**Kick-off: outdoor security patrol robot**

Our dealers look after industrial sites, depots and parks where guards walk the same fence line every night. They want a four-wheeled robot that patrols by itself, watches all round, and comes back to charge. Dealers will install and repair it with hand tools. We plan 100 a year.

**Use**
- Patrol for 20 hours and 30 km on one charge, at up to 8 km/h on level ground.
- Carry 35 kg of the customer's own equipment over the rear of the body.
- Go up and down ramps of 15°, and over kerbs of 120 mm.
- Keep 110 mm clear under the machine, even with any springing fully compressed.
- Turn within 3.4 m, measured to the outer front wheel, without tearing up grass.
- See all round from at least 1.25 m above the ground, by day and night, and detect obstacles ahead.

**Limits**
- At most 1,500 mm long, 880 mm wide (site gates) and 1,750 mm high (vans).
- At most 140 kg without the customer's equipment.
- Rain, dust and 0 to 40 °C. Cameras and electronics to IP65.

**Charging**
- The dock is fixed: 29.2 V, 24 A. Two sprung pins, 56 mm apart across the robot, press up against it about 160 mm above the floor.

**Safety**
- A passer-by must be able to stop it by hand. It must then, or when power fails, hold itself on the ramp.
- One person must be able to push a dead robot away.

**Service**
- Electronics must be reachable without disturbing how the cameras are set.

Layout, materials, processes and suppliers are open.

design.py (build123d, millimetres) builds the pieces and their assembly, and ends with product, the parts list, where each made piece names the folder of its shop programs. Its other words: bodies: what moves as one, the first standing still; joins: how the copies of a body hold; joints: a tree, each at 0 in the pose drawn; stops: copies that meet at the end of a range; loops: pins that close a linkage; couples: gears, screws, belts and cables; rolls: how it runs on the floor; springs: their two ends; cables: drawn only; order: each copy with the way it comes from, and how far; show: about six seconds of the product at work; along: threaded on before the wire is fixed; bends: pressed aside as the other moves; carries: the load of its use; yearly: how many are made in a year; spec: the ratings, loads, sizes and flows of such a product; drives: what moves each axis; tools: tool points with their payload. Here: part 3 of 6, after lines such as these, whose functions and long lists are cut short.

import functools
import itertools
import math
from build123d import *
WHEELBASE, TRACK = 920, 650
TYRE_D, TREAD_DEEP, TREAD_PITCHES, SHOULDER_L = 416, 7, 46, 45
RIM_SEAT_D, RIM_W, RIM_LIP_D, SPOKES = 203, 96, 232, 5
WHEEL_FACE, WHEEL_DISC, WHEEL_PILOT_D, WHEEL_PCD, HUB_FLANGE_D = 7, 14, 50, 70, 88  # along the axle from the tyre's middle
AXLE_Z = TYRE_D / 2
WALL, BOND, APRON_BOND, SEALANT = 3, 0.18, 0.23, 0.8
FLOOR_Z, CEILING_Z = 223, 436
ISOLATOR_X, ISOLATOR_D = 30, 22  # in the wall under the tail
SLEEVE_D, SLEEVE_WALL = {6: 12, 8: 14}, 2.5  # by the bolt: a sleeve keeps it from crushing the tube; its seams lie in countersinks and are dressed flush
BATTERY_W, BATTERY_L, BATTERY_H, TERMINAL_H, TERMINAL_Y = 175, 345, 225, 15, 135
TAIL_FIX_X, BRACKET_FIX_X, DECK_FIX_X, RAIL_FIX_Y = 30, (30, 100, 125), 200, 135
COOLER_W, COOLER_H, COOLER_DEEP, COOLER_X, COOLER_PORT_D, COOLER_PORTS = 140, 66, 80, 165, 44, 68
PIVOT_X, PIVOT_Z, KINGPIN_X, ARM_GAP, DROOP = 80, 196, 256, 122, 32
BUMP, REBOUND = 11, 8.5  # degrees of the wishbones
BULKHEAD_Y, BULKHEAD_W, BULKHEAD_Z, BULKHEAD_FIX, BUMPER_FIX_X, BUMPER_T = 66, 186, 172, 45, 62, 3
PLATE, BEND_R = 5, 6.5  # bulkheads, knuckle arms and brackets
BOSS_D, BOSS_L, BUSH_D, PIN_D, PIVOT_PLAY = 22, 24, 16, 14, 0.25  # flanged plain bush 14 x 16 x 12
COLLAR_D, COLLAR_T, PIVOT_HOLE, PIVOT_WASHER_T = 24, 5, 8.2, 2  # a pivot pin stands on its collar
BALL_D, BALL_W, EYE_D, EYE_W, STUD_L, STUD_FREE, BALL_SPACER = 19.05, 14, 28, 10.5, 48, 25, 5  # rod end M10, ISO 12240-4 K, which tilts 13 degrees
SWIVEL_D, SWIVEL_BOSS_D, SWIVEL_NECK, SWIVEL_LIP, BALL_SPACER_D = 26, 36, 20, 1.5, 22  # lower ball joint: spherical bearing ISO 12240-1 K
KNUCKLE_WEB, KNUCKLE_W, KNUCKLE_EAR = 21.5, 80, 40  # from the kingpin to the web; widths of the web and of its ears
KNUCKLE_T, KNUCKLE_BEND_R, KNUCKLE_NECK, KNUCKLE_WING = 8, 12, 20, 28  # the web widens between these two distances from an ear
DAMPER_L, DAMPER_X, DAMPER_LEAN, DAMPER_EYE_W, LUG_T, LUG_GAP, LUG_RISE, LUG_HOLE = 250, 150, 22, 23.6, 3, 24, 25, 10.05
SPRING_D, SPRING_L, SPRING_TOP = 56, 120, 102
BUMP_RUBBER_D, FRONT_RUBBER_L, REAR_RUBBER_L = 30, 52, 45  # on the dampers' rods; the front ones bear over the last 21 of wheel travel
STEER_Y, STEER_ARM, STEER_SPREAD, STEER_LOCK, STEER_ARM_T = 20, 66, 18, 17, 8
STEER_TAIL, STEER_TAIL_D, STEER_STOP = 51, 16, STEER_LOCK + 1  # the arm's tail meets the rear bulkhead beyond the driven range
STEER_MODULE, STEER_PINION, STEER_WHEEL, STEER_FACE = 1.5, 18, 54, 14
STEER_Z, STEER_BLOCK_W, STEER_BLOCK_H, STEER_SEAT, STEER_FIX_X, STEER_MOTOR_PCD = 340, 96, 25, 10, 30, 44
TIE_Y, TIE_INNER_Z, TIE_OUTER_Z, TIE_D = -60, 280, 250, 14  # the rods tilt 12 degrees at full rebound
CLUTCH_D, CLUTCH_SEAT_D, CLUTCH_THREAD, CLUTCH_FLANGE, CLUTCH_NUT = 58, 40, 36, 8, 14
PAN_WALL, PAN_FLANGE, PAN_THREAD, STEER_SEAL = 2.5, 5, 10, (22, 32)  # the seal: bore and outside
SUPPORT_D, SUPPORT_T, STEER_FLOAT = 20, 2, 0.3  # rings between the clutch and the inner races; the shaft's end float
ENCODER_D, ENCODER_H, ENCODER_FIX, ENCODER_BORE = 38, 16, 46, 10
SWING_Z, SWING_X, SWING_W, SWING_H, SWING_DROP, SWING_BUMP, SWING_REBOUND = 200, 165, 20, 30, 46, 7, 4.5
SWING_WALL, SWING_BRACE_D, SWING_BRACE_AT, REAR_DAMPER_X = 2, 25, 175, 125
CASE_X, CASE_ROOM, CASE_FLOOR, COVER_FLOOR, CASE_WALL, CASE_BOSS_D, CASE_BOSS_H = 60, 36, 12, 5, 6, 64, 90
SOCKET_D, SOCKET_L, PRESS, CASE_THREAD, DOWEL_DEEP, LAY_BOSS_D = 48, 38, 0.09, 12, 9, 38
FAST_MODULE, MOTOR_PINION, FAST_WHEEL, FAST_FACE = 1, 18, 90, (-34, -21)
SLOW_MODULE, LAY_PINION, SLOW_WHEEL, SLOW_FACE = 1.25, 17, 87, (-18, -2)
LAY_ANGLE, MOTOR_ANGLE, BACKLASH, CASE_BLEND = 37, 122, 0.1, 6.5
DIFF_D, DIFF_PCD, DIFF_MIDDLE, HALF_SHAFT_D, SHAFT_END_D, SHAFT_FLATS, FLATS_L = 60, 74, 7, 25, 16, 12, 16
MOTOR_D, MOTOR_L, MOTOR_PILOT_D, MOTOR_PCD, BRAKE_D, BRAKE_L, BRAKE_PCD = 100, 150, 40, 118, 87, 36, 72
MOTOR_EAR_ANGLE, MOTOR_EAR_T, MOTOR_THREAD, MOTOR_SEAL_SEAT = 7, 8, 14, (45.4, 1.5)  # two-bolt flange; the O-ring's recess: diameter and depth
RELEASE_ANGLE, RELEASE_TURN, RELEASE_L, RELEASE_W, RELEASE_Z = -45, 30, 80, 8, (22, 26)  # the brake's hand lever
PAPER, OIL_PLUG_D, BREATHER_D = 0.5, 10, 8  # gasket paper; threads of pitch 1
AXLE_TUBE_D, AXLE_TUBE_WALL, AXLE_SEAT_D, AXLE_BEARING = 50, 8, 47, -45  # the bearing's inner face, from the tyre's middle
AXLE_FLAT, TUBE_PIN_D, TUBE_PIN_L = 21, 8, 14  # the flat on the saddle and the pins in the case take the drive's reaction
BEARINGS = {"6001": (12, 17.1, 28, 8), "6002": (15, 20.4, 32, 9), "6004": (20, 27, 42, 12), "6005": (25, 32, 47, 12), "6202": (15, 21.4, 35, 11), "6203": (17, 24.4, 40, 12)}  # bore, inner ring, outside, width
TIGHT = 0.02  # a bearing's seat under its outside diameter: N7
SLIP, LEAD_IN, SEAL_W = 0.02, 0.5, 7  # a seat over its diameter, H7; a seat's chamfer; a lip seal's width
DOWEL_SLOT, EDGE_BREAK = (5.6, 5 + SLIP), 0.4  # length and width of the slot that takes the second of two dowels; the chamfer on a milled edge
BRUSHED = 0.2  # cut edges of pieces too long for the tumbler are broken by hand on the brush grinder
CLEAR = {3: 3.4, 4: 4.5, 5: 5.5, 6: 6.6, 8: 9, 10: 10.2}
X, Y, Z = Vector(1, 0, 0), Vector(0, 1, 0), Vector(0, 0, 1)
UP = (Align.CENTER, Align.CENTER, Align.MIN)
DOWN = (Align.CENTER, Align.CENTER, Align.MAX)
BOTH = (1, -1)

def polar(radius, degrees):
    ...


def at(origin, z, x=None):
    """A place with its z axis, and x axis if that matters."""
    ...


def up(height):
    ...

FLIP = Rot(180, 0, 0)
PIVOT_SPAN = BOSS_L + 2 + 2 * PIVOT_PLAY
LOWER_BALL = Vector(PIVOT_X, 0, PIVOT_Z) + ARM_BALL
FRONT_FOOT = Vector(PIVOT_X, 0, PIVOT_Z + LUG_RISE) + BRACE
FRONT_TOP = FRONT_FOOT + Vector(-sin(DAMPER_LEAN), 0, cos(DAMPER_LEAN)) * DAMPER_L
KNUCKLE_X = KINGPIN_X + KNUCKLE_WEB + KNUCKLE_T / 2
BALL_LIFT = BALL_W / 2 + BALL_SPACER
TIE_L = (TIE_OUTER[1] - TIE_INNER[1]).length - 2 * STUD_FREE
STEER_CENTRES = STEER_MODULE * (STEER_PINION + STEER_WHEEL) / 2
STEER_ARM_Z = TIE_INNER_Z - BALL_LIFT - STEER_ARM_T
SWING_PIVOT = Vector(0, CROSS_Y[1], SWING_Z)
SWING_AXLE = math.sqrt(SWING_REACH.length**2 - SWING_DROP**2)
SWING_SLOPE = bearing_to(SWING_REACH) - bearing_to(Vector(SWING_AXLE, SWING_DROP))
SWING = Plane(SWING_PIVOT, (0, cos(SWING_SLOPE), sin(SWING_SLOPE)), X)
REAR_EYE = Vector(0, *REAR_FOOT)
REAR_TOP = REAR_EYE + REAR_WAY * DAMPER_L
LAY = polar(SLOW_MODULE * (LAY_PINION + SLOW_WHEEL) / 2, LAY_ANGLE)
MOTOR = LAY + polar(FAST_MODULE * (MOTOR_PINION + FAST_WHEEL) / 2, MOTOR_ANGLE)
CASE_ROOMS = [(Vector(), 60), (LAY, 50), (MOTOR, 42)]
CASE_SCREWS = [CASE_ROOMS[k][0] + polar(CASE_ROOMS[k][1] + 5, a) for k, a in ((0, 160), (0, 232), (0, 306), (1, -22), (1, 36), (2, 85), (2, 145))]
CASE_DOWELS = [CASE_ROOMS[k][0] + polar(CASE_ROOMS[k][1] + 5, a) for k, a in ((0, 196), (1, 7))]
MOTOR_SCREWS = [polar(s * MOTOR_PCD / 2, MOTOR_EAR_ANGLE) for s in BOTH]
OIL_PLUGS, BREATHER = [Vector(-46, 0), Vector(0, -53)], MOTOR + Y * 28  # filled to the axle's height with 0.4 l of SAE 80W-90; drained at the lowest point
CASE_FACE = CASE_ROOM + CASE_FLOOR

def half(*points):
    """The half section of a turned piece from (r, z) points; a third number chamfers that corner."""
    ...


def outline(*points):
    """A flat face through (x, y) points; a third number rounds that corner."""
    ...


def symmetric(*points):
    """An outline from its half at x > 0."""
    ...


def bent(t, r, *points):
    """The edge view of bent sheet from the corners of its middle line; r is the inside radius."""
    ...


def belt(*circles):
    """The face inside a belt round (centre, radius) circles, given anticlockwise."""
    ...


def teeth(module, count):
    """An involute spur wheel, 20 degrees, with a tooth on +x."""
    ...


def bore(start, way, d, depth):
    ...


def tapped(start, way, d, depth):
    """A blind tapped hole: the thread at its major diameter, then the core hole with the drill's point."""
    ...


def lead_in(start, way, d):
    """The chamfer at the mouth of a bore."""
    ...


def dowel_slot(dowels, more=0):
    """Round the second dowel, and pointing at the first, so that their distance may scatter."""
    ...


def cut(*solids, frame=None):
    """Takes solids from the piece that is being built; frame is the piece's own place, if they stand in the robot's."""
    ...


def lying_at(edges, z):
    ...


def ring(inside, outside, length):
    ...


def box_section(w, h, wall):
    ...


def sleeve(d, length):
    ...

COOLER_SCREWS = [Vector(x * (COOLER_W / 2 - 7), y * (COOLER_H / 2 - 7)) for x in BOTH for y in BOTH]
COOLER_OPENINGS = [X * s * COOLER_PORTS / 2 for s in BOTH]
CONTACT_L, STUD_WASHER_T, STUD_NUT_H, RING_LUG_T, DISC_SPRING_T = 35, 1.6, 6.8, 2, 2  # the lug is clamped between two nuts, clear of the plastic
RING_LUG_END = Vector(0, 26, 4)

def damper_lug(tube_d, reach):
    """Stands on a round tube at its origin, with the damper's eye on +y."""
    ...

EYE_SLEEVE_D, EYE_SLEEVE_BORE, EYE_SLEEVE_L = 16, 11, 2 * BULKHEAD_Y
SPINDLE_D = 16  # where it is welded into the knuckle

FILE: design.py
def make_knuckle():
    """About the lower ball joint."""
    web, low, high, axle = KNUCKLE_X - KINGPIN_X, BALL_LIFT + KNUCKLE_T / 2, ARM_GAP - BALL_LIFT - KNUCKLE_T / 2, AXLE_Z - LOWER_BALL.Z
    with BuildPart() as knuckle:
        extrude(Plane.XZ * bent(KNUCKLE_T, KNUCKLE_BEND_R, (-14, low), (web, low), (web, high), (-14, high)), KNUCKLE_W / 2, both=True)
        ear, wing = KNUCKLE_EAR / 2, KNUCKLE_W / 2
        edge = symmetric((ear, 0), (ear, low + KNUCKLE_NECK, 5), (wing, low + KNUCKLE_WING, 5), (wing, high - KNUCKLE_WING, 5), (ear, high - KNUCKLE_NECK, 5), (ear, ARM_GAP))
        extrude(Plane.YZ * edge, 40, both=True, mode=Mode.INTERSECT)
        fillet(knuckle.edges().filter_by(Axis.Z).group_by(Axis.X)[0], 15)
        Hole(CLEAR[10] / 2)
        cut(bore((0, 0, axle), X, SPINDLE_D + 0.1, 40))
    return knuckle.part


def make_knuckle_arm():
    """About the tie rod's ball; its slot takes the knuckle's web."""
    slot = -TIE_Y - KNUCKLE_W / 2
    with BuildPart() as arm:
        extrude(symmetric((13, -13, 12), (13, slot + 20, 3)), PLATE)
        Hole(CLEAR[10] / 2)
        with Locations((0, slot)):
            Box(KNUCKLE_T + 0.2, 30, PLATE, align=(Align.CENTER, Align.MIN, Align.MIN), mode=Mode.SUBTRACT)
    return arm.part


def make_ball_spacer():
    """On both sides of a ball: the eye can tilt, and can't pass over the bolt's head."""
    with BuildPart() as spacer:
        revolve(half((CLEAR[10] / 2, 0), (BALL_SPACER_D / 2, 0), (BALL_SPACER_D / 2, 1), (6.4, BALL_SPACER - 1), (6.4, BALL_SPACER), (CLEAR[10] / 2, BALL_SPACER)), Axis.Z)
    return spacer.part


HUB_BEARINGS = (-31, 3)  # 6203, from the tyre's middle
HUB_END, HUB_NOSE = HUB_BEARINGS[1] + BEARINGS["6203"][3], 22
SPINDLE_ROOT, SPINDLE_END = KINGPIN_X + KNUCKLE_WEB - TRACK / 2, 35


def make_spindle():
    r, inner = BEARINGS["6203"][0] / 2, HUB_BEARINGS[0]
    with BuildPart() as spindle:
        revolve(half((0, SPINDLE_ROOT), (SPINDLE_D / 2, SPINDLE_ROOT, 0.5), (SPINDLE_D / 2, SPINDLE_ROOT + KNUCKLE_T), (12, SPINDLE_ROOT + KNUCKLE_T), (12, inner), (r, inner), (r, HUB_END - 1, 0.5), (6, HUB_END - 1), (6, SPINDLE_END, 1.2), (0, SPINDLE_END)), Axis.Z)
    return spindle.part


def wheel_studs():
    cut(*(bore(polar(WHEEL_PCD / 2, 360 * k / SPOKES) + Z * WHEEL_FACE, -Z, 8, 2 * WHEEL_FACE) for k in range(SPOKES)))


CAP_GROOVE = (41, HUB_NOSE - 6, HUB_NOSE - 3.8)  # for the hub cap's barb: diameter and ends


def make_front_hub():
    _, _, outside, width = BEARINGS["6203"]
    seat, inner, outer, pilot = (outside - TIGHT) / 2, *HUB_BEARINGS, WHEEL_PILOT_D / 2 - 0.05
    with BuildPart() as hub:
        body = [(26, inner - 1, 1), (26, -WHEEL_FACE), (HUB_FLANGE_D / 2, -WHEEL_FACE, 1), (HUB_FLANGE_D / 2, WHEEL_FACE, 1), (pilot, WHEEL_FACE), (pilot, HUB_NOSE, 1)]
        revolve(half((seat, inner - 1, 0.5), *body, (seat, HUB_NOSE, 0.5), (seat, outer), (seat - 2.5, outer), (seat - 2.5, inner + width), (seat, inner + width)), Axis.Z)
        cut(bore(Z * CAP_GROOVE[1], Z, CAP_GROOVE[0], CAP_GROOVE[2] - CAP_GROOVE[1]))
        wheel_studs()
    return hub.part


def make_bearing_spacer():
    length = HUB_BEARINGS[1] - HUB_BEARINGS[0] - BEARINGS["6203"][3]
    with BuildPart() as spacer:
        revolve(half((8.6, 0, 0.3), (11.5, 0, 0.3), (11.5, length, 0.3), (8.6, length, 0.3)), Axis.Z)
    return spacer.part


# Steering: heights from the underside of its housing
CLUTCH_TOP = -SUPPORT_T
STEER_WHEEL_Z = CLUTCH_TOP - CLUTCH_FLANGE - STEER_FACE
CLUTCH_FOOT = STEER_WHEEL_Z - CLUTCH_NUT
STEER_SHAFT_D, STEER_GROOVE = BEARINGS["6002"][0], (14.3, 1.1)  # circlip DIN 471 15 x 1
STEER_POCKET_D, STEER_PILOT_D, STEER_THREAD, ENCODER_THREAD = 57, 32.1, 13, 7
STEER_MOTOR_SCREWS = [polar(STEER_MOTOR_PCD / 2, 45 + 90 * k) for k in range(4)]
STEER_MOTOR = Vector(0, -STEER_CENTRES, STEER_SEAT)
ENCODER_SCREWS = [X * s * ENCODER_FIX / 2 for s in BOTH]
PAN_SCREWS, PAN_DOWELS = [Vector(s * 38, y) for y in (-38, 36) for s in BOTH], [Vector(-42, 27), Vector(40, -58)]
PAN_ROOMS = [(Vector(0, -STEER_CENTRES), 17.5), (Vector(), STEER_MODULE * (STEER_WHEEL + 2) / 2 + 1.2)]


def make_steering_housing():
    _, _, outside, width = BEARINGS["6002"]
    with BuildPart() as housing:
        with Locations((0, -STEER_Y)):
            Box(STEER_BLOCK_W, 2 * BULKHEAD_Y, STEER_BLOCK_H, align=UP)
        cut(bore((0, 0, 0), Z, outside - 4, STEER_BLOCK_H), bore((0, 0, 0), Z, outside - TIGHT, width))
        cut(*(bore(p, Z, 5, DOWEL_DEEP) for p in PAN_DOWELS), *(lead_in(p, Z, 5) for p in PAN_DOWELS))
        cut(bore(STEER_MOTOR, Z, STEER_POCKET_D, STEER_BLOCK_H), bore(STEER_MOTOR, -Z, STEER_PILOT_D, STEER_SEAT))
        for p in STEER_MOTOR_SCREWS:
            cut(bore(STEER_MOTOR + p, -Z, CLEAR[5], STEER_SEAT), bore(STEER_MOTOR + p - Z * STEER_SEAT, Z, 9, STEER_SEAT / 2))
        cut(*(tapped((x * STEER_FIX_X, y * BULKHEAD_Y - STEER_Y, STEER_BLOCK_H / 2), -Y * y, 6, STEER_THREAD) for x in BOTH for y in BOTH))
        cut(*(tapped(p + Z * STEER_BLOCK_H, -Z, 3, ENCODER_THREAD) for p in ENCODER_SCREWS), *(tapped(p, Z, 4, PAN_THREAD) for p in PAN_SCREWS))
        cut(lead_in((0, 0, 0), Z, outside - TIGHT), lead_in(STEER_MOTOR, -Z, STEER_PILOT_D))
    return housing.part


def pan_flange(dowel_hole=5):
    with BuildSketch() as flange:
        with Locations((0, -STEER_Y)):
            RectangleRounded(STEER_BLOCK_W, 2 * BULKHEAD_Y - 0.6, 6)
        add(belt(*PAN_ROOMS), mode=Mode.SUBTRACT)
        with Locations(*PAN_SCREWS):
            Circle(CLEAR[4] / 2, mode=Mode.SUBTRACT)
        with Locations(*PAN_DOWELS):
            Circle(dowel_hole / 2, mode=Mode.SUBTRACT)
    return flange.sketch


def make_pan_gasket():
    with BuildPart() as gasket:
        extrude(pan_flange(5.4), PAPER)
    return gasket.part


PAN_FLOOR, PAN_WELL, PAN_WELL_D, PAN_BOSS_D = STEER_WHEEL_Z - 2, CLUTCH_FOOT - SUPPORT_T, CLUTCH_D + 4, 43
PAN_BEARING_Z = PAN_WELL - BEARINGS["6202"][3]
PAN_SEAL_Z, PAN_PASSAGE_D = PAN_BEARING_Z - STEER_FLOAT - PAN_WALL, STEER_SEAL[0] + 6
PAN_FOOT = PAN_SEAL_Z - SEAL_W - LEAD_IN


def make_steering_pan():
    """Shuts the gears and the clutch in, and carries the shaft's lower bearing; the teeth get 15 g of lithium grease."""
    seat, seal = BEARINGS["6202"][2] + SLIP, STEER_SEAL[1]
    with BuildPart() as pan:
        extrude(up(-PAPER) * pan_flange(), -PAN_FLANGE)
        extrude(up(-PAPER) * belt(*((c, r + PAN_WALL) for c, r in PAN_ROOMS)), PAN_FLOOR - PAN_WALL + PAPER)
        add([bore(Z * PAN_FLOOR, -Z, PAN_WELL_D + 2 * PAN_WALL, PAN_FLOOR - PAN_WELL + PAN_FLANGE), bore(Z * PAN_WELL, -Z, PAN_BOSS_D, PAN_WELL - PAN_FOOT)])
        extrude(belt(*PAN_ROOMS), PAN_FLOOR, mode=Mode.SUBTRACT)
        extrude(dowel_slot(PAN_DOWELS), PAPER + PAN_FLANGE, dir=-Z, mode=Mode.SUBTRACT)
        cut(bore(Z * PAN_FLOOR, -Z, PAN_WELL_D, PAN_FLOOR - PAN_WELL), bore((0, 0, 0), -Z, PAN_PASSAGE_D, -PAN_FOOT))
        cut(bore(Z * PAN_WELL, -Z, seat, PAN_WELL - PAN_BEARING_Z + STEER_FLOAT), lead_in(Z * PAN_WELL, -Z, seat))
        cut(bore(Z * PAN_FOOT, Z, seal, PAN_SEAL_Z - PAN_FOOT), lead_in(Z * PAN_FOOT, Z, seal))
    return pan.part


def keyway(radius, middle, width, length, deep):
    """DIN 6885 A, in a shaft along z, opening toward +x."""
    with BuildPart() as slot:
        with BuildSketch(Plane((radius - deep, 0, middle), Z, X)):
            SlotOverall(length, width)
        extrude(amount=width)
    return slot.part


def keyed_bore(d, width, deep, start, length):
    """A hub's bore with its DIN 6885 keyway toward +x."""
    return bore(Z * start, Z, d, length) + Solid.make_box(d / 2 + deep, width + KEY_PLAY, length, Plane((0, -(width + KEY_PLAY) / 2, start)))


# Keys: width, length, depth in the shaft and in the hub
PINION_KEY, SMALL_KEY, STEER_KEY, AXLE_KEY = (4, 18, 2.5, 1.8), (5, 12, 3, 2.3), (5, 22, 3, 2.3), (6, 28, 3.5, 2.8)
KEY_PLAY = 0.07  # D10 in the hub
STEER_KEY_Z, STEER_CLIP_Z = (CLUTCH_TOP + CLUTCH_FOOT) / 2, BEARINGS["6002"][3]


def make_steering_shaft():
    r, foot, groove, sealed, step = STEER_SHAFT_D / 2, STEER_ARM_Z - STEER_Z, STEER_CLIP_Z, STEER_SEAL[0] / 2, PAN_BEARING_Z - SUPPORT_T
    with BuildPart() as shaft:
        lower = [(0, foot), (r, foot, 0.5), (r, foot + STEER_ARM_T), (sealed, foot + STEER_ARM_T), (sealed, step - 1), (SUPPORT_D / 2, step), (SUPPORT_D / 2, PAN_BEARING_Z), (r, PAN_BEARING_Z)]
        clip = [(r, groove), (STEER_GROOVE[0] / 2, groove), (STEER_GROOVE[0] / 2, groove + STEER_GROOVE[1]), (r, groove + STEER_GROOVE[1])]
        revolve(half(*lower, *clip, (r, groove + 4, 0.5), (ENCODER_BORE / 2, groove + 4), (ENCODER_BORE / 2, STEER_BLOCK_H + 13, 0.5), (0, STEER_BLOCK_H + 13)), Axis.Z)
        cut(keyway(r, STEER_KEY_Z, *STEER_KEY[:3]))
    return shaft.part


def make_steering_arm():
    with BuildPart() as arm:
        extrude(belt(((0, 0), 19), ((-STEER_SPREAD, -STEER_ARM), 12), ((STEER_SPREAD, -STEER_ARM), 12)), STEER_ARM_T)
        extrude(belt(((0, 0), STEER_TAIL_D / 2), ((0, STEER_TAIL), STEER_TAIL_D / 2)), STEER_ARM_T)
        Hole(STEER_SHAFT_D / 2 + 0.05)
        with Locations(*((s * STEER_SPREAD, -STEER_ARM) for s in BOTH)):
            Hole(CLEAR[10] / 2)
    return arm.part


def make_steering_gear():
    """Gripped between the clutch's linings."""
    with BuildPart() as wheel:
        extrude(teeth(STEER_MODULE, STEER_WHEEL), STEER_FACE)
        Hole(CLUTCH_SEAT_D / 2)
        cut(lead_in((0, 0, 0), Z, CLUTCH_SEAT_D), lead_in(Z * STEER_FACE, -Z, CLUTCH_SEAT_D))
    return wheel.part


PINION_HUB, PINION_HUB_D, PINION_BORE = 8, 22, 12


def make_steering_pinion():
    with BuildPart() as pinion:
        extrude(teeth(STEER_MODULE, STEER_PINION), STEER_FACE)
        Cylinder(PINION_HUB_D / 2, PINION_HUB, align=DOWN)
        cut(keyed_bore(PINION_BORE, PINION_KEY[0], PINION_KEY[3], -PINION_HUB, STEER_FACE + PINION_HUB))
        cut(bore(-Z * PINION_HUB / 2, -X, 5, 12))  # M5 set screw against sliding
    return pinion.part


TIE_THREAD = 27


def make_tie_rod():
    with BuildPart() as rod:
        revolve(half((0, 0), (TIE_D / 2, 0, 0.5), (TIE_D / 2, TIE_L, 0.5), (0, TIE_L)), Axis.Z)
        cut(tapped((0, 0, 0), Z, 10, TIE_THREAD), tapped(Z * TIE_L, -Z, 10, TIE_THREAD))
    return rod.part


# Swing arm: x rearward along the arm from its pivot, y up, z across the robot
SWING_NOSE, SWING_TAIL, U_BOLT_R = 18, 46, AXLE_SEAT_D / 2 + 4
SWING_EYE = SWING.to_local_coords(REAR_EYE) - X * SWING_BRACE_AT
BRACKET_X = SWING_X - PIVOT_SPAN / 2 - COLLAR_T
BRACKET_W, BRACKET_TIP_W = 44, 24  # the flange tapers to its inner bolt


def make_pivot_bracket():
    """About the pivot axis, on the face that the pin stands on. The inner bolt keeps the arm's pull from turning it."""
    top, w = FLOOR_Z - SWING_Z - PLATE / 2, BRACKET_W / 2
    tip, full = BRACKET_FIX_X[0] - BRACKET_TIP_W / 2 - BRACKET_X, BRACKET_FIX_X[1] - BRACKET_X
    with BuildPart() as bracket:
        extrude(Plane.XZ * bent(PLATE, BEND_R, (tip, top), (-PLATE / 2, top), (-PLATE / 2, -w)), w, both=True)
        for s in BOTH:
            extrude(outline((tip, s * BRACKET_TIP_W / 2), (full, s * w), (tip, s * w)), top + PLATE, dir=Z, mode=Mode.SUBTRACT)
        fillet(bracket.edges().filter_by(Axis.X).group_by(Axis.Z)[0], 20)
        fillet(bracket.edges().filter_by(Axis.Z).group_by(Axis.X)[0], 10)
        cut(bore((0, 0, 0), -X, PIVOT_HOLE, PLATE), *(bore((x - BRACKET_X, 0, top - PLATE / 2), Z, CLEAR[8], PLATE) for x in BRACKET_FIX_X))
    return bracket.part


def make_trailing_arm():
    with BuildPart() as arm:
        extrude(Plane(-X * SWING_NOSE, Z, -X) * box_section(SWING_W, SWING_H, SWING_WALL), SWING_NOSE + SWING_AXLE + SWING_TAIL, dir=X)
        chamfer([edge for end in arm.faces().filter_by(Plane.YZ) for edge in end.edges()], BRUSHED)
        Hole(BOSS_D / 2 + 0.05)
        cut(*(bore((SWING_AXLE + s * U_BOLT_R, SWING_H / 2, 0), -Y, SLEEVE_D[8] + 0.2, SWING_H) for s in BOTH))
    return arm.part


def make_arm_sleeve():
    return sleeve(8, SWING_H)


def make_swing_brace():
    return ring(SWING_BRACE_D - 2 * SWING_WALL, SWING_BRACE_D, 2 * SWING_X - SWING_W)


def make_swing_lug():
    return damper_lug(SWING_BRACE_D, SWING_EYE.length)


SADDLE_L, SADDLE_T, FLAT_W, WAIST = 40, SWING_DROP - SWING_H / 2 - AXLE_FLAT, SWING_W + 1, 8.4


def make_axle_saddle():
    """As wide as the arm, so that the U-bolt's load goes down its side walls."""
    with BuildPart() as saddle:
        Box(SADDLE_L, SADDLE_T, SWING_W)
    return saddle.part

# Transaxle
def case_outline(side):
    """The motor's side has two ears for its flange."""
    with BuildSketch() as plan:
        add(belt(*((c, r + CASE_WALL) for c, r in CASE_ROOMS)))
        with Locations(*CASE_SCREWS, *CASE_DOWELS):
            Circle(7)
        if side < 0:
            with Locations(*(MOTOR + p for p in MOTOR_SCREWS)):
                Circle(9)
    return Face(plan.face().outer_wire().offset_2d(CASE_BLEND).offset_2d(-CASE_BLEND))


def case_rib():
    return belt(((0, 0), CASE_BOSS_D / 2), (LAY, LAY_BOSS_D / 2))


def tube_pins(side):
    """Two radial pins, in line with the swing arm, lock an axle tube in its socket."""
    return [at(way * CASE_BOSS_D / 2 + Z * side * (CASE_BOSS_H - SOCKET_L / 2), way) for way in (polar(s, SWING_SLOPE) for s in BOTH)]


def case_half(side, floor):
    """Half of the gear case, on that side of the split, with the seats of both shafts and the axle tube's socket."""
    out, (_, _, lay_d, lay_w), diff_d = Z * side, BEARINGS["6001"], BEARINGS["6005"][2]
    with BuildPart() as case:
        extrude(case_outline(side), CASE_ROOM + floor, dir=out)
        chamfer(case.faces().filter_by(Plane.XY).edges(), EDGE_BREAK)
        extrude(case_rib(), CASE_FACE, dir=out)
        add(bore((0, 0, 0), out, CASE_BOSS_D, CASE_BOSS_H))
        chamfer(lying_at(case.edges(), side * CASE_BOSS_H), EDGE_BREAK)
        extrude(belt(*CASE_ROOMS), CASE_ROOM, dir=out, mode=Mode.SUBTRACT)
        cut(bore((0, 0, 0), out, diff_d + SLIP, CASE_FACE), bore((0, 0, 0), out, diff_d - 6, CASE_BOSS_H), bore(out * CASE_BOSS_H, -out, SOCKET_D, SOCKET_L))
        cut(bore(LAY, out, lay_d + SLIP, CASE_ROOM + lay_w), bore(LAY, out, lay_d - 5, CASE_ROOM + lay_w + 1))
        cut(*(bore(p, out, 5, DOWEL_DEEP) for p in CASE_DOWELS), *(bore(p, out, 4.8, DOWEL_DEEP + 1) for p in CASE_DOWELS))
        cut(lead_in(out * CASE_ROOM, out, diff_d + SLIP), lead_in(LAY + out * CASE_ROOM, out, lay_d + SLIP), lead_in(out * CASE_BOSS_H, -out, SOCKET_D), *(lead_in(p, out, 5) for p in CASE_DOWELS))
        cut(*(p * bore(Z, -Z, TUBE_PIN_D, 12) for p in tube_pins(side)))
    return case.part


def make_gear_case():
    with BuildPart() as case:
        add(case_half(-1, CASE_FLOOR))
        face = MOTOR - Z * CASE_FACE
        cut(bore(MOTOR, -Z, MOTOR_PILOT_D, CASE_FACE), bore(face, Z, *MOTOR_SEAL_SEAT), lead_in(face + Z * MOTOR_SEAL_SEAT[1], Z, MOTOR_PILOT_D))
        cut(*(tapped(face + p, Z, 8, MOTOR_THREAD) for p in MOTOR_SCREWS), *(bore(p, -Z, OIL_PLUG_D, CASE_FACE) for p in OIL_PLUGS))
        cut(*(tapped(p, -Z, 5, CASE_THREAD) for p in CASE_SCREWS))
    return case.part


def make_gear_cover():
    with BuildPart() as cover:
        add(case_half(1, COVER_FLOOR))
        with Locations(*CASE_SCREWS):
            Hole(CLEAR[5] / 2)
        cut(bore(BREATHER, Z, BREATHER_D, CASE_FACE))
        extrude(dowel_slot(CASE_DOWELS), DOWEL_DEEP, mode=Mode.SUBTRACT)
        extrude(dowel_slot(CASE_DOWELS, LEAD_IN), LEAD_IN, taper=45, mode=Mode.SUBTRACT)
    return cover.part


def make_case_gasket():
    with BuildPart() as gasket:
        with BuildSketch():
            add(case_outline(1))
            add(belt(*CASE_ROOMS), mode=Mode.SUBTRACT)
            with Locations(*CASE_SCREWS, *CASE_DOWELS):
                Circle(CLEAR[5] / 2, mode=Mode.SUBTRACT)
        extrude(amount=PAPER, dir=Z)
    return gasket.part


LAY_KEY_Z = sum(FAST_FACE) / 2 - 0.5
LAY_TEETH = (SLOW_FACE[0] - 1, SLOW_FACE[1] + 1)


LAY_SEAT_D = STEER_SHAFT_D + 0.03


def layshaft_section():
    journal, seat, end = BEARINGS["6001"][0] / 2, LAY_SEAT_D / 2, CASE_ROOM + BEARINGS["6001"][3]
    fast = [(0, -end), (journal, -end, 0.5), (journal, -CASE_ROOM), (seat, -CASE_ROOM, 0.5), (seat, FAST_FACE[1]), (8.8, FAST_FACE[1]), (8.8, LAY_TEETH[1])]
    return half(*fast, (8, LAY_TEETH[1]), (8, CASE_ROOM, 0.5), (journal, CASE_ROOM), (journal, end, 0.5), (0, end))


def make_layshaft():
    with BuildPart() as shaft:
        revolve(layshaft_section(), Axis.Z)
        extrude(up(LAY_TEETH[0]) * teeth(SLOW_MODULE, LAY_PINION), LAY_TEETH[1] - LAY_TEETH[0])
        cut(keyway(STEER_SHAFT_D / 2, LAY_KEY_Z, *SMALL_KEY[:3]))
    return shaft.part


FAST_HOLES = 20  # to lighten the gear


def make_first_gear():
    face = FAST_FACE[1] - FAST_FACE[0]
    with BuildPart() as wheel:
        extrude(teeth(FAST_MODULE, FAST_WHEEL), face)
        cut(keyed_bore(STEER_SHAFT_D, SMALL_KEY[0], SMALL_KEY[3], 0, face))
        with PolarLocations(0.3 * FAST_MODULE * FAST_WHEEL, 5, 36):
            Hole(FAST_HOLES / 2)
    return wheel.part


DIFF_SEAT_D = DIFF_D + 0.04
DIFF_SCREWS = [polar(DIFF_PCD / 2, 60 * k) for k in range(6)]


def make_final_gear():
    with BuildPart() as wheel:
        extrude(teeth(SLOW_MODULE, SLOW_WHEEL), SLOW_FACE[1] - SLOW_FACE[0])
        Hole(DIFF_SEAT_D / 2)
        with Locations(*DIFF_SCREWS):
            Hole(3)  # M6
    return wheel.part


# Axle tubes, half shafts and rear hubs stand in their wheel's frame: z outward from the tyre's middle
AXLE_CLIP, AXLE_KEY_Z, SHAFT_TIP, HUB_THREAD = AXLE_BEARING + BEARINGS["6004"][3], -12, 18, 16
AXLE_CLIP_GROOVE = (44.5, 1.85)  # circlip DIN 472 42 x 1.75
AXLE_SEAL_D = 37  # shaft seal 25 x 37 x 7; the step from its seat is the bearing's shoulder


def axle_tube(side):
    root, tip = side * CASE_X + PAPER * (side > 0) + CASE_BOSS_H - SOCKET_L - TRACK / 2, AXLE_CLIP + 6
    r, inside, seat, groove = AXLE_TUBE_D / 2, AXLE_TUBE_D / 2 - AXLE_TUBE_WALL, BEARINGS["6004"][2] / 2, AXLE_CLIP_GROOVE[0] / 2
    clip = [(seat, AXLE_CLIP + AXLE_CLIP_GROOVE[1]), (groove, AXLE_CLIP + AXLE_CLIP_GROOVE[1]), (groove, AXLE_CLIP), (seat, AXLE_CLIP)]
    spigot, arm = (SOCKET_D + PRESS) / 2, SWING_X - TRACK / 2
    waist = [(radius, arm + s * WAIST / 2) for radius, s in ((r, -1), (AXLE_SEAT_D / 2, -1), (AXLE_SEAT_D / 2, 1), (r, 1))]
    with BuildPart() as tube:
        revolve(half((inside, root), (spigot, root, 1), (spigot, root + SOCKET_L + 1), (r, root + SOCKET_L + 2), *waist, (r, tip, 1), (seat, tip, 0.5), *clip, (seat, AXLE_BEARING), (AXLE_SEAL_D / 2, AXLE_BEARING, LEAD_IN), (AXLE_SEAL_D / 2, AXLE_BEARING - 8), (inside, AXLE_BEARING - 8)), Axis.Z)
        with Locations((-AXLE_FLAT - 5, 0, arm)):
            Box(10, AXLE_TUBE_D, FLAT_W, mode=Mode.SUBTRACT)
        cut(bore((0, -r, root + SOCKET_L / 2), Y, TUBE_PIN_D, AXLE_TUBE_D))
    return tube.part


def make_short_axle_tube():
    return axle_tube(1)


def make_long_axle_tube():
    return axle_tube(-1)


def shaft_root(side):
    return side * (CASE_X + DIFF_MIDDLE) + 7 - TRACK / 2


def shaft_step(side):
    return side * CASE_X + CASE_FACE + 4 - TRACK / 2


def half_shaft(side):
    root, step, r = shaft_root(side), shaft_step(side), BEARINGS["6004"][0] / 2
    with BuildPart() as shaft:
        inner = [(0, root), (SHAFT_END_D / 2, root, 1), (SHAFT_END_D / 2, step), (HALF_SHAFT_D / 2, step, 1.5)]
        revolve(half(*inner, (HALF_SHAFT_D / 2, AXLE_BEARING, 0.3), (r, AXLE_BEARING), (r, SHAFT_TIP, 0.8), (0, SHAFT_TIP)), Axis.Z)
        with Locations(*((0, s * (SHAFT_FLATS / 2 + 2), root) for s in BOTH)):
            Box(SHAFT_END_D, 4, FLATS_L + 1, align=UP, mode=Mode.SUBTRACT)
        cut(keyway(r, AXLE_KEY_Z, *AXLE_KEY[:3]), tapped(Z * SHAFT_TIP, -Z, 8, HUB_THREAD))
    return shaft.part


def make_short_half_shaft():
    return half_shaft(1)


def make_long_half_shaft():
    return half_shaft(-1)


def make_hub_washer():
    return ring(CLEAR[8], 30, PLATE)


REAR_HUB_D, REAR_FLANGE_T = 36, 8


def make_rear_hub():
    r, nose, pilot, back = BEARINGS["6004"][0] / 2, SHAFT_TIP + 1, WHEEL_PILOT_D / 2 - 0.05, WHEEL_FACE - REAR_FLANGE_T
    with BuildPart() as hub:
        neck = [(r, AXLE_CLIP, 0.3), (13.5, AXLE_CLIP), (15.5, AXLE_CLIP + 2), (15.5, AXLE_CLIP + 8), (REAR_HUB_D / 2, AXLE_CLIP + 12), (REAR_HUB_D / 2, back)]
        revolve(half(*neck, (HUB_FLANGE_D / 2, back, 1), (HUB_FLANGE_D / 2, WHEEL_FACE, 1), (pilot, WHEEL_FACE), (pilot, nose, 1), (r, nose, 0.3)), Axis.Z)
        cut(keyed_bore(2 * r, AXLE_KEY[0], AXLE_KEY[3], AXLE_CLIP, nose - AXLE_CLIP))
        wheel_studs()
    return hub.part


# Bought parts
def tread_blocks():
    """One pitch of the turf tread, on +x: three chevrons, and two shoulder lugs that run on down the sidewalls."""
    r = TYRE_D / 2
    crown = [(r, 20), (r - 1.5, 42), (r - 6, 58), (r - 13, 65), (r - 24, 70.5), (r - SHOULDER_L, 70.5)]
    under = [(r - SHOULDER_L, 66), (r - TREAD_DEEP - 7, 52), (r - TREAD_DEEP - 2, 20)]
    band = Rot(0, 0, -15) * Solid.revolve(half(*crown, *under, *((a, -b) for a, b in (crown + under)[::-1])), 30, Axis.Z)
    plans = []
    for middle, w, ahead in ((0, 11.5, 0), (28, 11, 14), (-28, 11, 14)):
        plans.append([(ahead - 6, middle - w), (ahead - 14, middle), (ahead - 6, middle + w), (ahead + 13, middle + w), (ahead + 6, middle), (ahead + 13, middle - w)])
    plans += [[(-7, s * 44), (12, s * 44), (8, s * 72), (-9, s * 72)] for s in BOTH]
    return [(Solid.extrude(Plane.YZ.offset(r - SHOULDER_L - 10) * outline(*plan), X * (SHOULDER_L + 15)) & band).solid() for plan in plans]


def make_tyre():
    r, bead, lip = TYRE_D / 2 - TREAD_DEEP, RIM_SEAT_D / 2, RIM_LIP_D / 2
    with BuildPart() as tyre:
        with BuildSketch(Plane.XZ):
            with BuildLine():
                Polyline((r, 0), (r, 20), (r - 1.5, 42), (r - 6, 56), (r - 15, 64))
                ThreePointArc((r - 15, 64), (155, 69), (lip + 2, RIM_W / 2 + 5))
                Polyline((lip + 2, RIM_W / 2 + 5), (lip + 0.5, RIM_W / 2), (bead, RIM_W / 2), (bead, RIM_W / 2 - 9), (lip + 4, RIM_W / 2 - 4))
                ThreePointArc((lip + 4, RIM_W / 2 - 4), (160, 62), (r - 14, 46))
                Polyline((r - 14, 46), (r - 7, 20), (r - 7, 0), (r, 0))
            make_face()
            mirror(about=Plane.XZ)
        revolve(axis=Axis.Z)
        blocks = tread_blocks()
        add([block.moved(Rot(0, 0, 360 * (k + 0.5) / TREAD_PITCHES)) for k in range(TREAD_PITCHES) for block in blocks], clean=False)
    return tyre.part


def make_rim():
    seat, w, lip, face = RIM_SEAT_D / 2, RIM_W / 2, RIM_LIP_D / 2, WHEEL_FACE + WHEEL_DISC
    edge = [(seat, w), (lip, w), (lip, w + 4), (lip - 6, w + 4), (lip - 8, w + 2), (seat - 1, w + 2), (seat - 4, w - 3)]
    with BuildPart() as rim:
        revolve(half(*edge, *((r, -z) for r, z in edge[::-1])), Axis.Z)
        revolve(half((seat - 12, 30), (seat - 3, 24), (seat - 3, 44), (seat - 12, 39)), Axis.Z)
        revolve(half((WHEEL_PILOT_D / 2, WHEEL_FACE), (46, WHEEL_FACE), (48, face, 2), (WHEEL_PILOT_D / 2, face)), Axis.Z)
        for k in range(SPOKES):
            turn = Rot(0, 0, 360 * (k + 0.5) / SPOKES)
            extrude(turn * half((32, WHEEL_FACE + 2), (48, WHEEL_FACE + 2), (seat - 6, 28), (seat - 6, 40), (40, face + 6), (32, face - 1)), 11, both=True)
            extrude(turn * half((44, face + 3), (seat - 14, 35), (seat - 14, 45), (44, 45)), 4, both=True, mode=Mode.SUBTRACT)
        with PolarLocations(WHEEL_PCD / 2, SPOKES):
            Hole(CLEAR[8] / 2)
        add(bore((seat - 8, 0, 34), (-0.5, 0, 1), 8, 22))  # valve
    return rim.part


def make_hub_cap():
    r, seat = WHEEL_PILOT_D / 2, BEARINGS["6203"][2] / 2 - 0.05
    with BuildPart() as cap:
        revolve(half((seat - 2, -5.8), (seat - 0.2, -5.8), (seat + 0.45, -4.3), (seat + 0.45, -3.9), (seat, -3.9), (seat, 0), (r, 0), (r - 1, 17, 3), (0, 18), (0, 16), (seat - 2, 15)), Axis.Z)
    return cap.part


def stroke(pivot, foot, top, axis, degrees):
    """How far a damper closes when its arm turns about the pivot."""
    return DAMPER_L - ((foot - pivot).rotate(Axis((0, 0, 0), axis), degrees) + pivot - top).length


FRONT_STROKE = [stroke(Vector(PIVOT_X, 0, PIVOT_Z), FRONT_FOOT, FRONT_TOP, -Y, a) for a in (-REBOUND, BUMP)]
REAR_STROKE = [stroke(SWING_PIVOT, REAR_EYE, REAR_TOP, X, a) for a in (-SWING_REBOUND, SWING_BUMP)]
PISTON = (-132, -122)  # along the damper from its upper eye
SPRING_FOOT = SPRING_TOP + SPRING_L


def damper_eye(z, pin=10):
    add(bore((0, -DAMPER_EYE_W / 2, z), Y, 28, DAMPER_EYE_W))
    cut(bore((0, -DAMPER_EYE_W / 2, z), Y, pin + 0.1, DAMPER_EYE_W))


def damper_body(travel, pin, reservoir):
    low, high = PISTON[0] + travel[0], PISTON[1] + travel[1]
    with BuildPart() as body:
        seat = [(19, -SPRING_TOP + 7), (SPRING_D / 2 + 1, -SPRING_TOP + 6), (SPRING_D / 2 + 1, -SPRING_TOP), (18, -SPRING_TOP)]
        revolve(half((0, -10), (10, -10), (10, -17), (21, -22), (21, -48), (19, -50), *seat, (18, -160, 2), (6.05, -160), (6.05, low), (14, low), (14, high), (0, high)), Axis.Z)
        damper_eye(0, pin)
        if reservoir:
            add(Pos(54, 0) * Solid.revolve(half((0, -36), (23, -36, 5), (23, -126, 2), (0, -126)), 360, Axis.Z))
            add([bore(-Z * 44, X, 20, 50), bore((54, 0, -126), -Z, 12, 5)])
    return body.part


def make_front_damper_body():
    return damper_body(FRONT_STROKE, EYE_SLEEVE_D, True)


def make_rear_damper_body():
    return damper_body(REAR_STROKE, 10, False)


def make_damper_rod():
    with BuildPart() as rod:
        collar = [(6, -SPRING_FOOT + 5), (19, -SPRING_FOOT + 5), (19, -SPRING_FOOT - 11), (10, -SPRING_FOOT - 13), (10, -DAMPER_L + 10), (0, -DAMPER_L + 10)]
        revolve(half((0, PISTON[1]), (13.95, PISTON[1]), (13.95, PISTON[0]), (6, PISTON[0]), *collar), Axis.Z)
        damper_eye(-DAMPER_L)
    return rod.part


def bump_rubber(length):
    r, foot = BUMP_RUBBER_D / 2, 5 - SPRING_FOOT
    with BuildPart() as rubber:
        revolve(half((6, foot), (r, foot, 1), (r, foot + length - 12), (r - 3, foot + length, 1), (6, foot + length)), Axis.Z)
    return rubber.part


def make_spring_seat():
    return ring(38, SPRING_D + 2, 7)


def make_rod_end():
    """The ball's bore lies along z and the stud along +x."""
    with BuildPart() as body:
        Cylinder(EYE_D / 2, EYE_W)
        fillet(body.edges().filter_by(GeomType.CIRCLE), 1.5)
        add(bore(X * 11, X, 10, STUD_L - 11))
        with Locations((0, 0, EYE_W / 2), (0, 0, -EYE_W / 2)):
            Cylinder(11, 1.2, mode=Mode.SUBTRACT)
        Sphere(BALL_D / 2 + 0.03, mode=Mode.SUBTRACT)
    return body.part


def make_swivel_ring():
    with BuildPart() as race:
        Cylinder(SWIVEL_D / 2, EYE_W)
        chamfer(race.edges().filter_by(GeomType.CIRCLE), 0.3)
        Sphere(BALL_D / 2 + 0.03, mode=Mode.SUBTRACT)
    return race.part


def make_rod_end_ball():
    with BuildPart() as ball:
        Sphere(BALL_D / 2)
        Box(BALL_D + 1, BALL_D + 1, BALL_W, mode=Mode.INTERSECT)
        Hole(5)
    return ball.part


def make_bush():
    with BuildPart() as bush:
        revolve(half((PIN_D / 2, 1), (11, 1), (11, 0), (BUSH_D / 2, 0), (BUSH_D / 2, -11, 0.4), (PIN_D / 2, -11)), Axis.Z)
    return bush.part


@functools.cache
def inner_ring(name):
    inside, between, _, width = BEARINGS[name]
    with BuildPart() as part:
        revolve(half((inside / 2, 0, 0.4), (between / 2, 0), (between / 2, width), (inside / 2, width, 0.4)), Axis.Z)
    return part.part


@functools.cache
def outer_ring(name):
    _, between, outside, width = BEARINGS[name]
    with BuildPart() as part:
        revolve(half((between / 2 + 0.05, 0), (outside / 2, 0, 0.3), (outside / 2, width, 0.3), (between / 2 + 0.05, width)), Axis.Z)
    return part.part


def circlip(inside, outside, t, gap):
    with BuildPart() as clip:
        add(ring(inside, outside, t))
        Box(gap, outside, t, align=(Align.CENTER, Align.MAX, Align.MIN), mode=Mode.SUBTRACT)
    return clip.part


def lip_seal(inside, outside):
    r, rim = inside / 2, outside / 2
    with BuildPart() as seal:
        revolve(half((r + 1.5, 0), (rim, 0, 0.5), (rim, SEAL_W, 0.5), (rim - 2, SEAL_W), (rim - 2, 2), (r + 2.2, 2), (r + 2.5, 6.5), (r + 1.5, 6.5), (r, 5), (r + 1.5, 2)), Axis.Z)
    return seal.part


def o_ring(inside, cord):
    with BuildPart() as part:
        Torus((inside + cord) / 2, cord / 2)
    return part.part


def make_oil_plug():
    """DIN 908 M10 x 1."""
    with BuildPart() as part:
        revolve(half(*shank(OIL_PLUG_D, 8), (7, 0), (7, 3, 0.4), (0, 3)), Axis.Z)
        cut(hexagon(5, -2, 5))
    return part.part


def make_breather():
    with BuildPart() as part:
        revolve(half(*shank(BREATHER_D, 6), (5, 0), (5, 8), (6.5, 8), (6.5, 13, 1.5), (0, 13)), Axis.Z)
        add(hexagon(12, 0, 4))
        cut(bore(-Z * 6, Z, 3, 15))
    return part.part


def make_clutch_hub():
    r, seat, thread, face = STEER_SHAFT_D / 2, CLUTCH_SEAT_D / 2 - 0.03, CLUTCH_THREAD / 2, STEER_WHEEL_Z + STEER_FACE
    with BuildPart() as hub:
        revolve(half((r, CLUTCH_FOOT), (thread, CLUTCH_FOOT, 1), (thread, STEER_WHEEL_Z + 1), (seat, STEER_WHEEL_Z + 1), (seat, face), (CLUTCH_D / 2, face), (CLUTCH_D / 2, CLUTCH_TOP, 1), (r, CLUTCH_TOP)), Axis.Z)
        cut(keyed_bore(STEER_SHAFT_D, STEER_KEY[0], STEER_KEY[3], CLUTCH_FOOT, CLUTCH_TOP - CLUTCH_FOOT))
    return hub.part


def make_clutch_nut():
    """With its disc spring, pressure plate and lining."""
    with BuildPart() as part:
        Cylinder(CLUTCH_D / 2, CLUTCH_NUT / 2, align=DOWN)
        add(hexagon(50, 1 - CLUTCH_NUT, CLUTCH_NUT / 2))
        Hole(CLUTCH_THREAD / 2)
    return part.part


def parallel_key(width, length):
    return keyway(0, 0, width, length, 0)


U_BOLT_L = SWING_DROP + SWING_H / 2 + 12


def make_u_bolt():
    with BuildPart() as bolt:
        revolve(Plane.XZ * Face(Wire.make_circle(4, Plane(X * U_BOLT_R))), Axis.Z, 180)
        add([bore(X * s * U_BOLT_R, -Y, 8, U_BOLT_L) for s in BOTH])
    return bolt.part


SIDE_GEAR = 7 + FLATS_L  # from the differential's middle to the back of a side gear


def make_differential():
    journal, flange = BEARINGS["6005"][0] / 2, SLOW_FACE[1]
    near, far, through = DIFF_MIDDLE - SIDE_GEAR - 0.1, DIFF_MIDDLE + SIDE_GEAR + 0.1, SHAFT_END_D / 2 + 0.05
    with BuildPart() as carrier:
        outside = [(journal, -CASE_FACE, 0.5), (journal, -CASE_ROOM), (15, -CASE_ROOM), (15, -19.5), (DIFF_D / 2, -19.5, 1), (DIFF_D / 2, flange), (43, flange), (43, flange + 6), (DIFF_D / 2, flange + 6), (DIFF_D / 2, 34, 3), (15, 34), (15, CASE_ROOM), (journal, CASE_ROOM), (journal, CASE_FACE, 0.5)]
        revolve(half((through, -CASE_FACE), *outside, (through, CASE_FACE), (through, far), (25, far), (25, near), (through, near)), Axis.Z)
        add(bore((-26, 0, DIFF_MIDDLE), X, 10, 52))  # cross pin
        add([at(Z * DIFF_MIDDLE, X * s) * Solid.revolve(half((0, 14), (8, 14), (13, 20), (0, 22)), 360, Axis.Z) for s in BOTH])  # planet pinions
        with Locations(*DIFF_SCREWS):
            Hole(CLEAR[6] / 2)
    return carrier.part


def make_side_gear():
    with BuildPart() as gear:
        revolve(half((0, 0), (12, 0), (20, 8), (20, FLATS_L - 3), (14, FLATS_L), (0, FLATS_L)), Axis.Z)
        with BuildSketch():
            Circle(SHAFT_END_D / 2 + 0.02)
            Rectangle(SHAFT_END_D + 1, SHAFT_FLATS + 0.04, mode=Mode.INTERSECT)
        extrude(amount=FLATS_L, mode=Mode.SUBTRACT)
    return gear.part


# The traction motor's face is z = 0; brake and encoder follow on its tail
BRAKE_SCREWS = [polar(BRAKE_PCD / 2, 90 + 120 * k) for k in range(3)]
MOTOR_TERMINALS = [polar(MOTOR_D / 2 + 8, 150) - Z * z for z in (MOTOR_L - 34, MOTOR_L - 16)]


def make_traction_motor():
    r = MOTOR_D / 2
    with BuildPart() as motor:
        can = [(r, 0, 1), (r, -14), (r - 1, -14), (r - 1, -MOTOR_L + 42), (r, -MOTOR_L + 42), (r, -MOTOR_L, 2)]
        room = [(6.05, -MOTOR_L), (6.05, -MOTOR_L + 12), (34, -MOTOR_L + 12), (34, -18), (7.55, -18), (7.55, 4)]
        revolve(half((MOTOR_PILOT_D / 2 - 0.02, 4, 0.5), (MOTOR_PILOT_D / 2 - 0.02, 0), *can, *room), Axis.Z)
        add([bore(p, (-p.X, -p.Y, 0), 12, 10) for p in MOTOR_TERMINALS])
        with BuildSketch():
            add(belt((MOTOR_SCREWS[0], 10), (Vector(), r - 2), (MOTOR_SCREWS[1], 10), (Vector(), r - 2)))
            Circle(r - 10, mode=Mode.SUBTRACT)
        extrude(amount=MOTOR_EAR_T, dir=-Z)
        cut(*(bore(p, -Z, CLEAR[8], MOTOR_EAR_T) for p in MOTOR_SCREWS), *(bore(p - Z * MOTOR_L, Z, 4, 11) for p in BRAKE_SCREWS))
    return motor.part


def make_motor_rotor():
    """Armature and shaft, with the first pinion cut on it."""
    tail, pinion = -MOTOR_L - BRAKE_L, CASE_FACE + FAST_FACE[0] - 1
    with BuildPart() as rotor:
        armature = [(7.5, pinion), (7.5, -18.2), (12, -18.2), (12, -26), (33, -26), (33, -104), (16, -110), (16, -MOTOR_L + 12.2), (6, -MOTOR_L + 12.2)]
        revolve(half((0, pinion), *armature, (6, -MOTOR_L), (5.5, -MOTOR_L), (5.5, tail + 2), (ENCODER_BORE / 2, tail + 2), (ENCODER_BORE / 2, tail - 13, 0.5), (0, tail - 13)), Axis.Z)
        extrude(up(pinion) * teeth(FAST_MODULE, MOTOR_PINION), FAST_FACE[1] - FAST_FACE[0] + 2)
        with Locations((6.5, 0, -MOTOR_L)):
            Box(4, 12, BRAKE_L + 13, align=DOWN, mode=Mode.SUBTRACT)  # flat for the brake's hub
    return rotor.part


def make_brake_body():
    with BuildPart() as body:
        revolve(half((13, 1), (13, 0), (BRAKE_D / 2, 0), (BRAKE_D / 2, BRAKE_L, 2), (7, BRAKE_L), (7, 19), (12.5, 19), (12.5, 7.2), (31, 7.2), (31, 1)), Axis.Z)
        with Locations(*((p.X, -p.Y) for p in BRAKE_SCREWS)):
            Hole(2.15)
        cut(*(bore(p + Z * BRAKE_L, -Z, 3, 8) for p in ENCODER_SCREWS))
        edges = [[polar(RELEASE_W / 2, angle + 90 * s) + polar(reach, angle) for reach in (15, BRAKE_D)] for angle, s in ((RELEASE_ANGLE, -1), (RELEASE_ANGLE + RELEASE_TURN, 1))]
        low, high = RELEASE_Z
        extrude(up(low) * outline(*(tuple(p)[:2] for p in edges[0] + edges[1][::-1])), high - low, mode=Mode.SUBTRACT)
        cut(up(low) * ring(27.9, 40.1, high - low))
    return body.part


def make_brake_lever():
    """Cams the armature off the disc, so that the robot can be pushed; its switch bars driving meanwhile."""
    low, high = RELEASE_Z[0] + 0.05, RELEASE_Z[1] - 0.05
    with BuildPart() as lever:
        with BuildSketch(Plane.XY.offset(low)):
            Circle(20)
            Rectangle(RELEASE_L, RELEASE_W, RELEASE_ANGLE, align=(Align.MIN, Align.CENTER))
            Circle(14, mode=Mode.SUBTRACT)
        extrude(amount=high - low)
        with Locations(polar(RELEASE_L, RELEASE_ANGLE) + Z * (low + high) / 2):
            Sphere(9)
    return lever.part


def make_brake_disc():
    with BuildPart() as disc:
        revolve(half((0, 1.1), (30, 1.1), (30, 7.1), (12, 7.1), (12, 18), (0, 18)), Axis.Z)
        with BuildSketch():
            Circle(5.5)
            with Locations((6.5, 0)):
                Rectangle(4, 12, mode=Mode.SUBTRACT)
        extrude(amount=20, mode=Mode.SUBTRACT)
    return disc.part


def make_encoder_body():
    with BuildPart() as body:
        with BuildSketch():
            SlotCenterToCenter(ENCODER_FIX, 12)
        extrude(amount=3)
        Cylinder(ENCODER_D / 2, ENCODER_H, align=UP)
        revolve(half((0, 0), (11.5, 0), (11.5, 3), (8, 3), (8, 3.9), (14.1, 3.9), (14.1, 13.1), (6, 13.1), (6, 14), (0, 14)), Axis.Z, mode=Mode.SUBTRACT)
        with Locations(*ENCODER_SCREWS):
            Hole(CLEAR[3] / 2)
    return body.part


def make_encoder_ring():
    with BuildPart() as part:
        revolve(half((ENCODER_BORE / 2 + 0.04, 4), (14, 4), (14, 13), (ENCODER_BORE / 2 + 0.04, 13)), Axis.Z)
    return part.part


STEER_MOTOR_L = 153.5


def make_steering_motor():
    """Planetary gear motor 56: its face is z = 0 and its shaft points down."""
    with BuildPart() as motor:
        revolve(half((6.05, -4), (16, -4, 0.5), (16, 0), (28, 0, 0.5), (28, 61.5), (26, 61.5), (26, STEER_MOTOR_L, 2), (0, STEER_MOTOR_L), (0, 14.1), (9, 14.1), (9, 9.9), (6.05, 9.9)), Axis.Z)
        cut(*(bore(p, Z, 5, 10) for p in STEER_MOTOR_SCREWS))
    return motor.part


def make_steering_motor_shaft():
    with BuildPart() as shaft:
        revolve(half((0, -32), (6, -32, 0.5), (6, 10), (8.9, 10), (8.9, 14), (0, 14)), Axis.Z)
        add(Pos(PINION_BORE / 2 - PINION_KEY[2], 0, -22) * parallel_key(*PINION_KEY[:2]))
    return shaft.part


POLES, POLE_THREAD = [Vector(0, s * TERMINAL_Y, BATTERY_H + TERMINAL_H) for s in BOTH], 12


def make_battery():
    with BuildPart() as battery:
        Box(BATTERY_W, BATTERY_L, BATTERY_H, align=UP)
        fillet(battery.edges().filter_by(Axis.Z), 8)
        with Locations((0, 0, BATTERY_H)), GridLocations(0, 2 * TERMINAL_Y, 1, 2):
            Cylinder(11, TERMINAL_H, align=UP)
        cut(*(bore(p, -Z, 8, POLE_THREAD) for p in POLES))
        with Locations((0, 0, BATTERY_H)), GridLocations(0, 150, 1, 2):  # two sunk handles
            Box(100, 64, 28, align=DOWN, mode=Mode.SUBTRACT)
            Box(100, 14, 6, align=DOWN)
    return battery.part


FUSE_L, FUSE_STRAP = 50, 2


def make_terminal_fuse():
    """Its strap lies on a pole; the lead leaves its end on +x."""
    with BuildPart() as fuse:
        extrude(belt(((0, 0), 11), ((20, 0), 11)), FUSE_STRAP)
        with Locations((FUSE_L, 0, FUSE_STRAP)):
            Box(FUSE_L - 14, 24, TERMINAL_H, align=(Align.MAX, Align.CENTER, Align.MAX))
        Hole(CLEAR[8] / 2)
    return fuse.part


ISOLATOR_L, ISOLATOR_BUSH = 50, 10
ISOLATOR_POLES = [Pos(16 * (k - 1.5), 0) * up(-WALL - ISOLATOR_L) * FLIP for k in range(4)]


def make_isolator():
    with BuildPart() as switch:
        with Locations((0, 0, -WALL - 2)):
            Box(68, 36, ISOLATOR_L - 2, align=DOWN)
        fillet(switch.edges().filter_by(Axis.Z), 5)
        add([bore(-Z * WALL, -Z, ISOLATOR_D + 8, 2), bore(-Z * WALL, Z, ISOLATOR_D, ISOLATOR_BUSH)])
        with Locations((0, 0, ISOLATOR_BUSH - WALL)):
            Box(3, 12, 8, align=DOWN, mode=Mode.SUBTRACT)  # for its key
    return switch.part


def make_ring_lug():
    """Its barrel points along +y."""
    with BuildPart() as lug:
        extrude(belt(((0, 0), 8), ((0, 13), 3)), RING_LUG_T)
        add(bore(RING_LUG_END, -Y, 8, 14))
        cut(bore((0, 0, 0), Z, 8.4, RING_LUG_T))
    return lug.part


def make_cooler():
    """One fan drives the box's air through its core and back; another drives the outside air along the core's fins."""
    with BuildPart() as cooler:
        Box(COOLER_W, COOLER_H, COOLER_DEEP, align=UP)
        fillet(cooler.edges().filter_by(Axis.Z), 3)
        cut(*(bore(p, Z, COOLER_PORT_D, 20) for p in COOLER_OPENINGS), *(bore(p, Z, 4, 10) for p in COOLER_SCREWS))
        cut(bore(Z * COOLER_DEEP, -Z, COOLER_H - 8, 20))
        with Locations((0, 0, COOLER_DEEP - 35)), GridLocations(0, 7, 1, 8):
            Box(COOLER_W, 4, 32, mode=Mode.SUBTRACT)
    return cooler.part


SOCKETS, SOCKET_OUT = {"Navigation computer": 8, "Video recorder": 10, "Radio router": 3, "Traction controller": 6}, 6
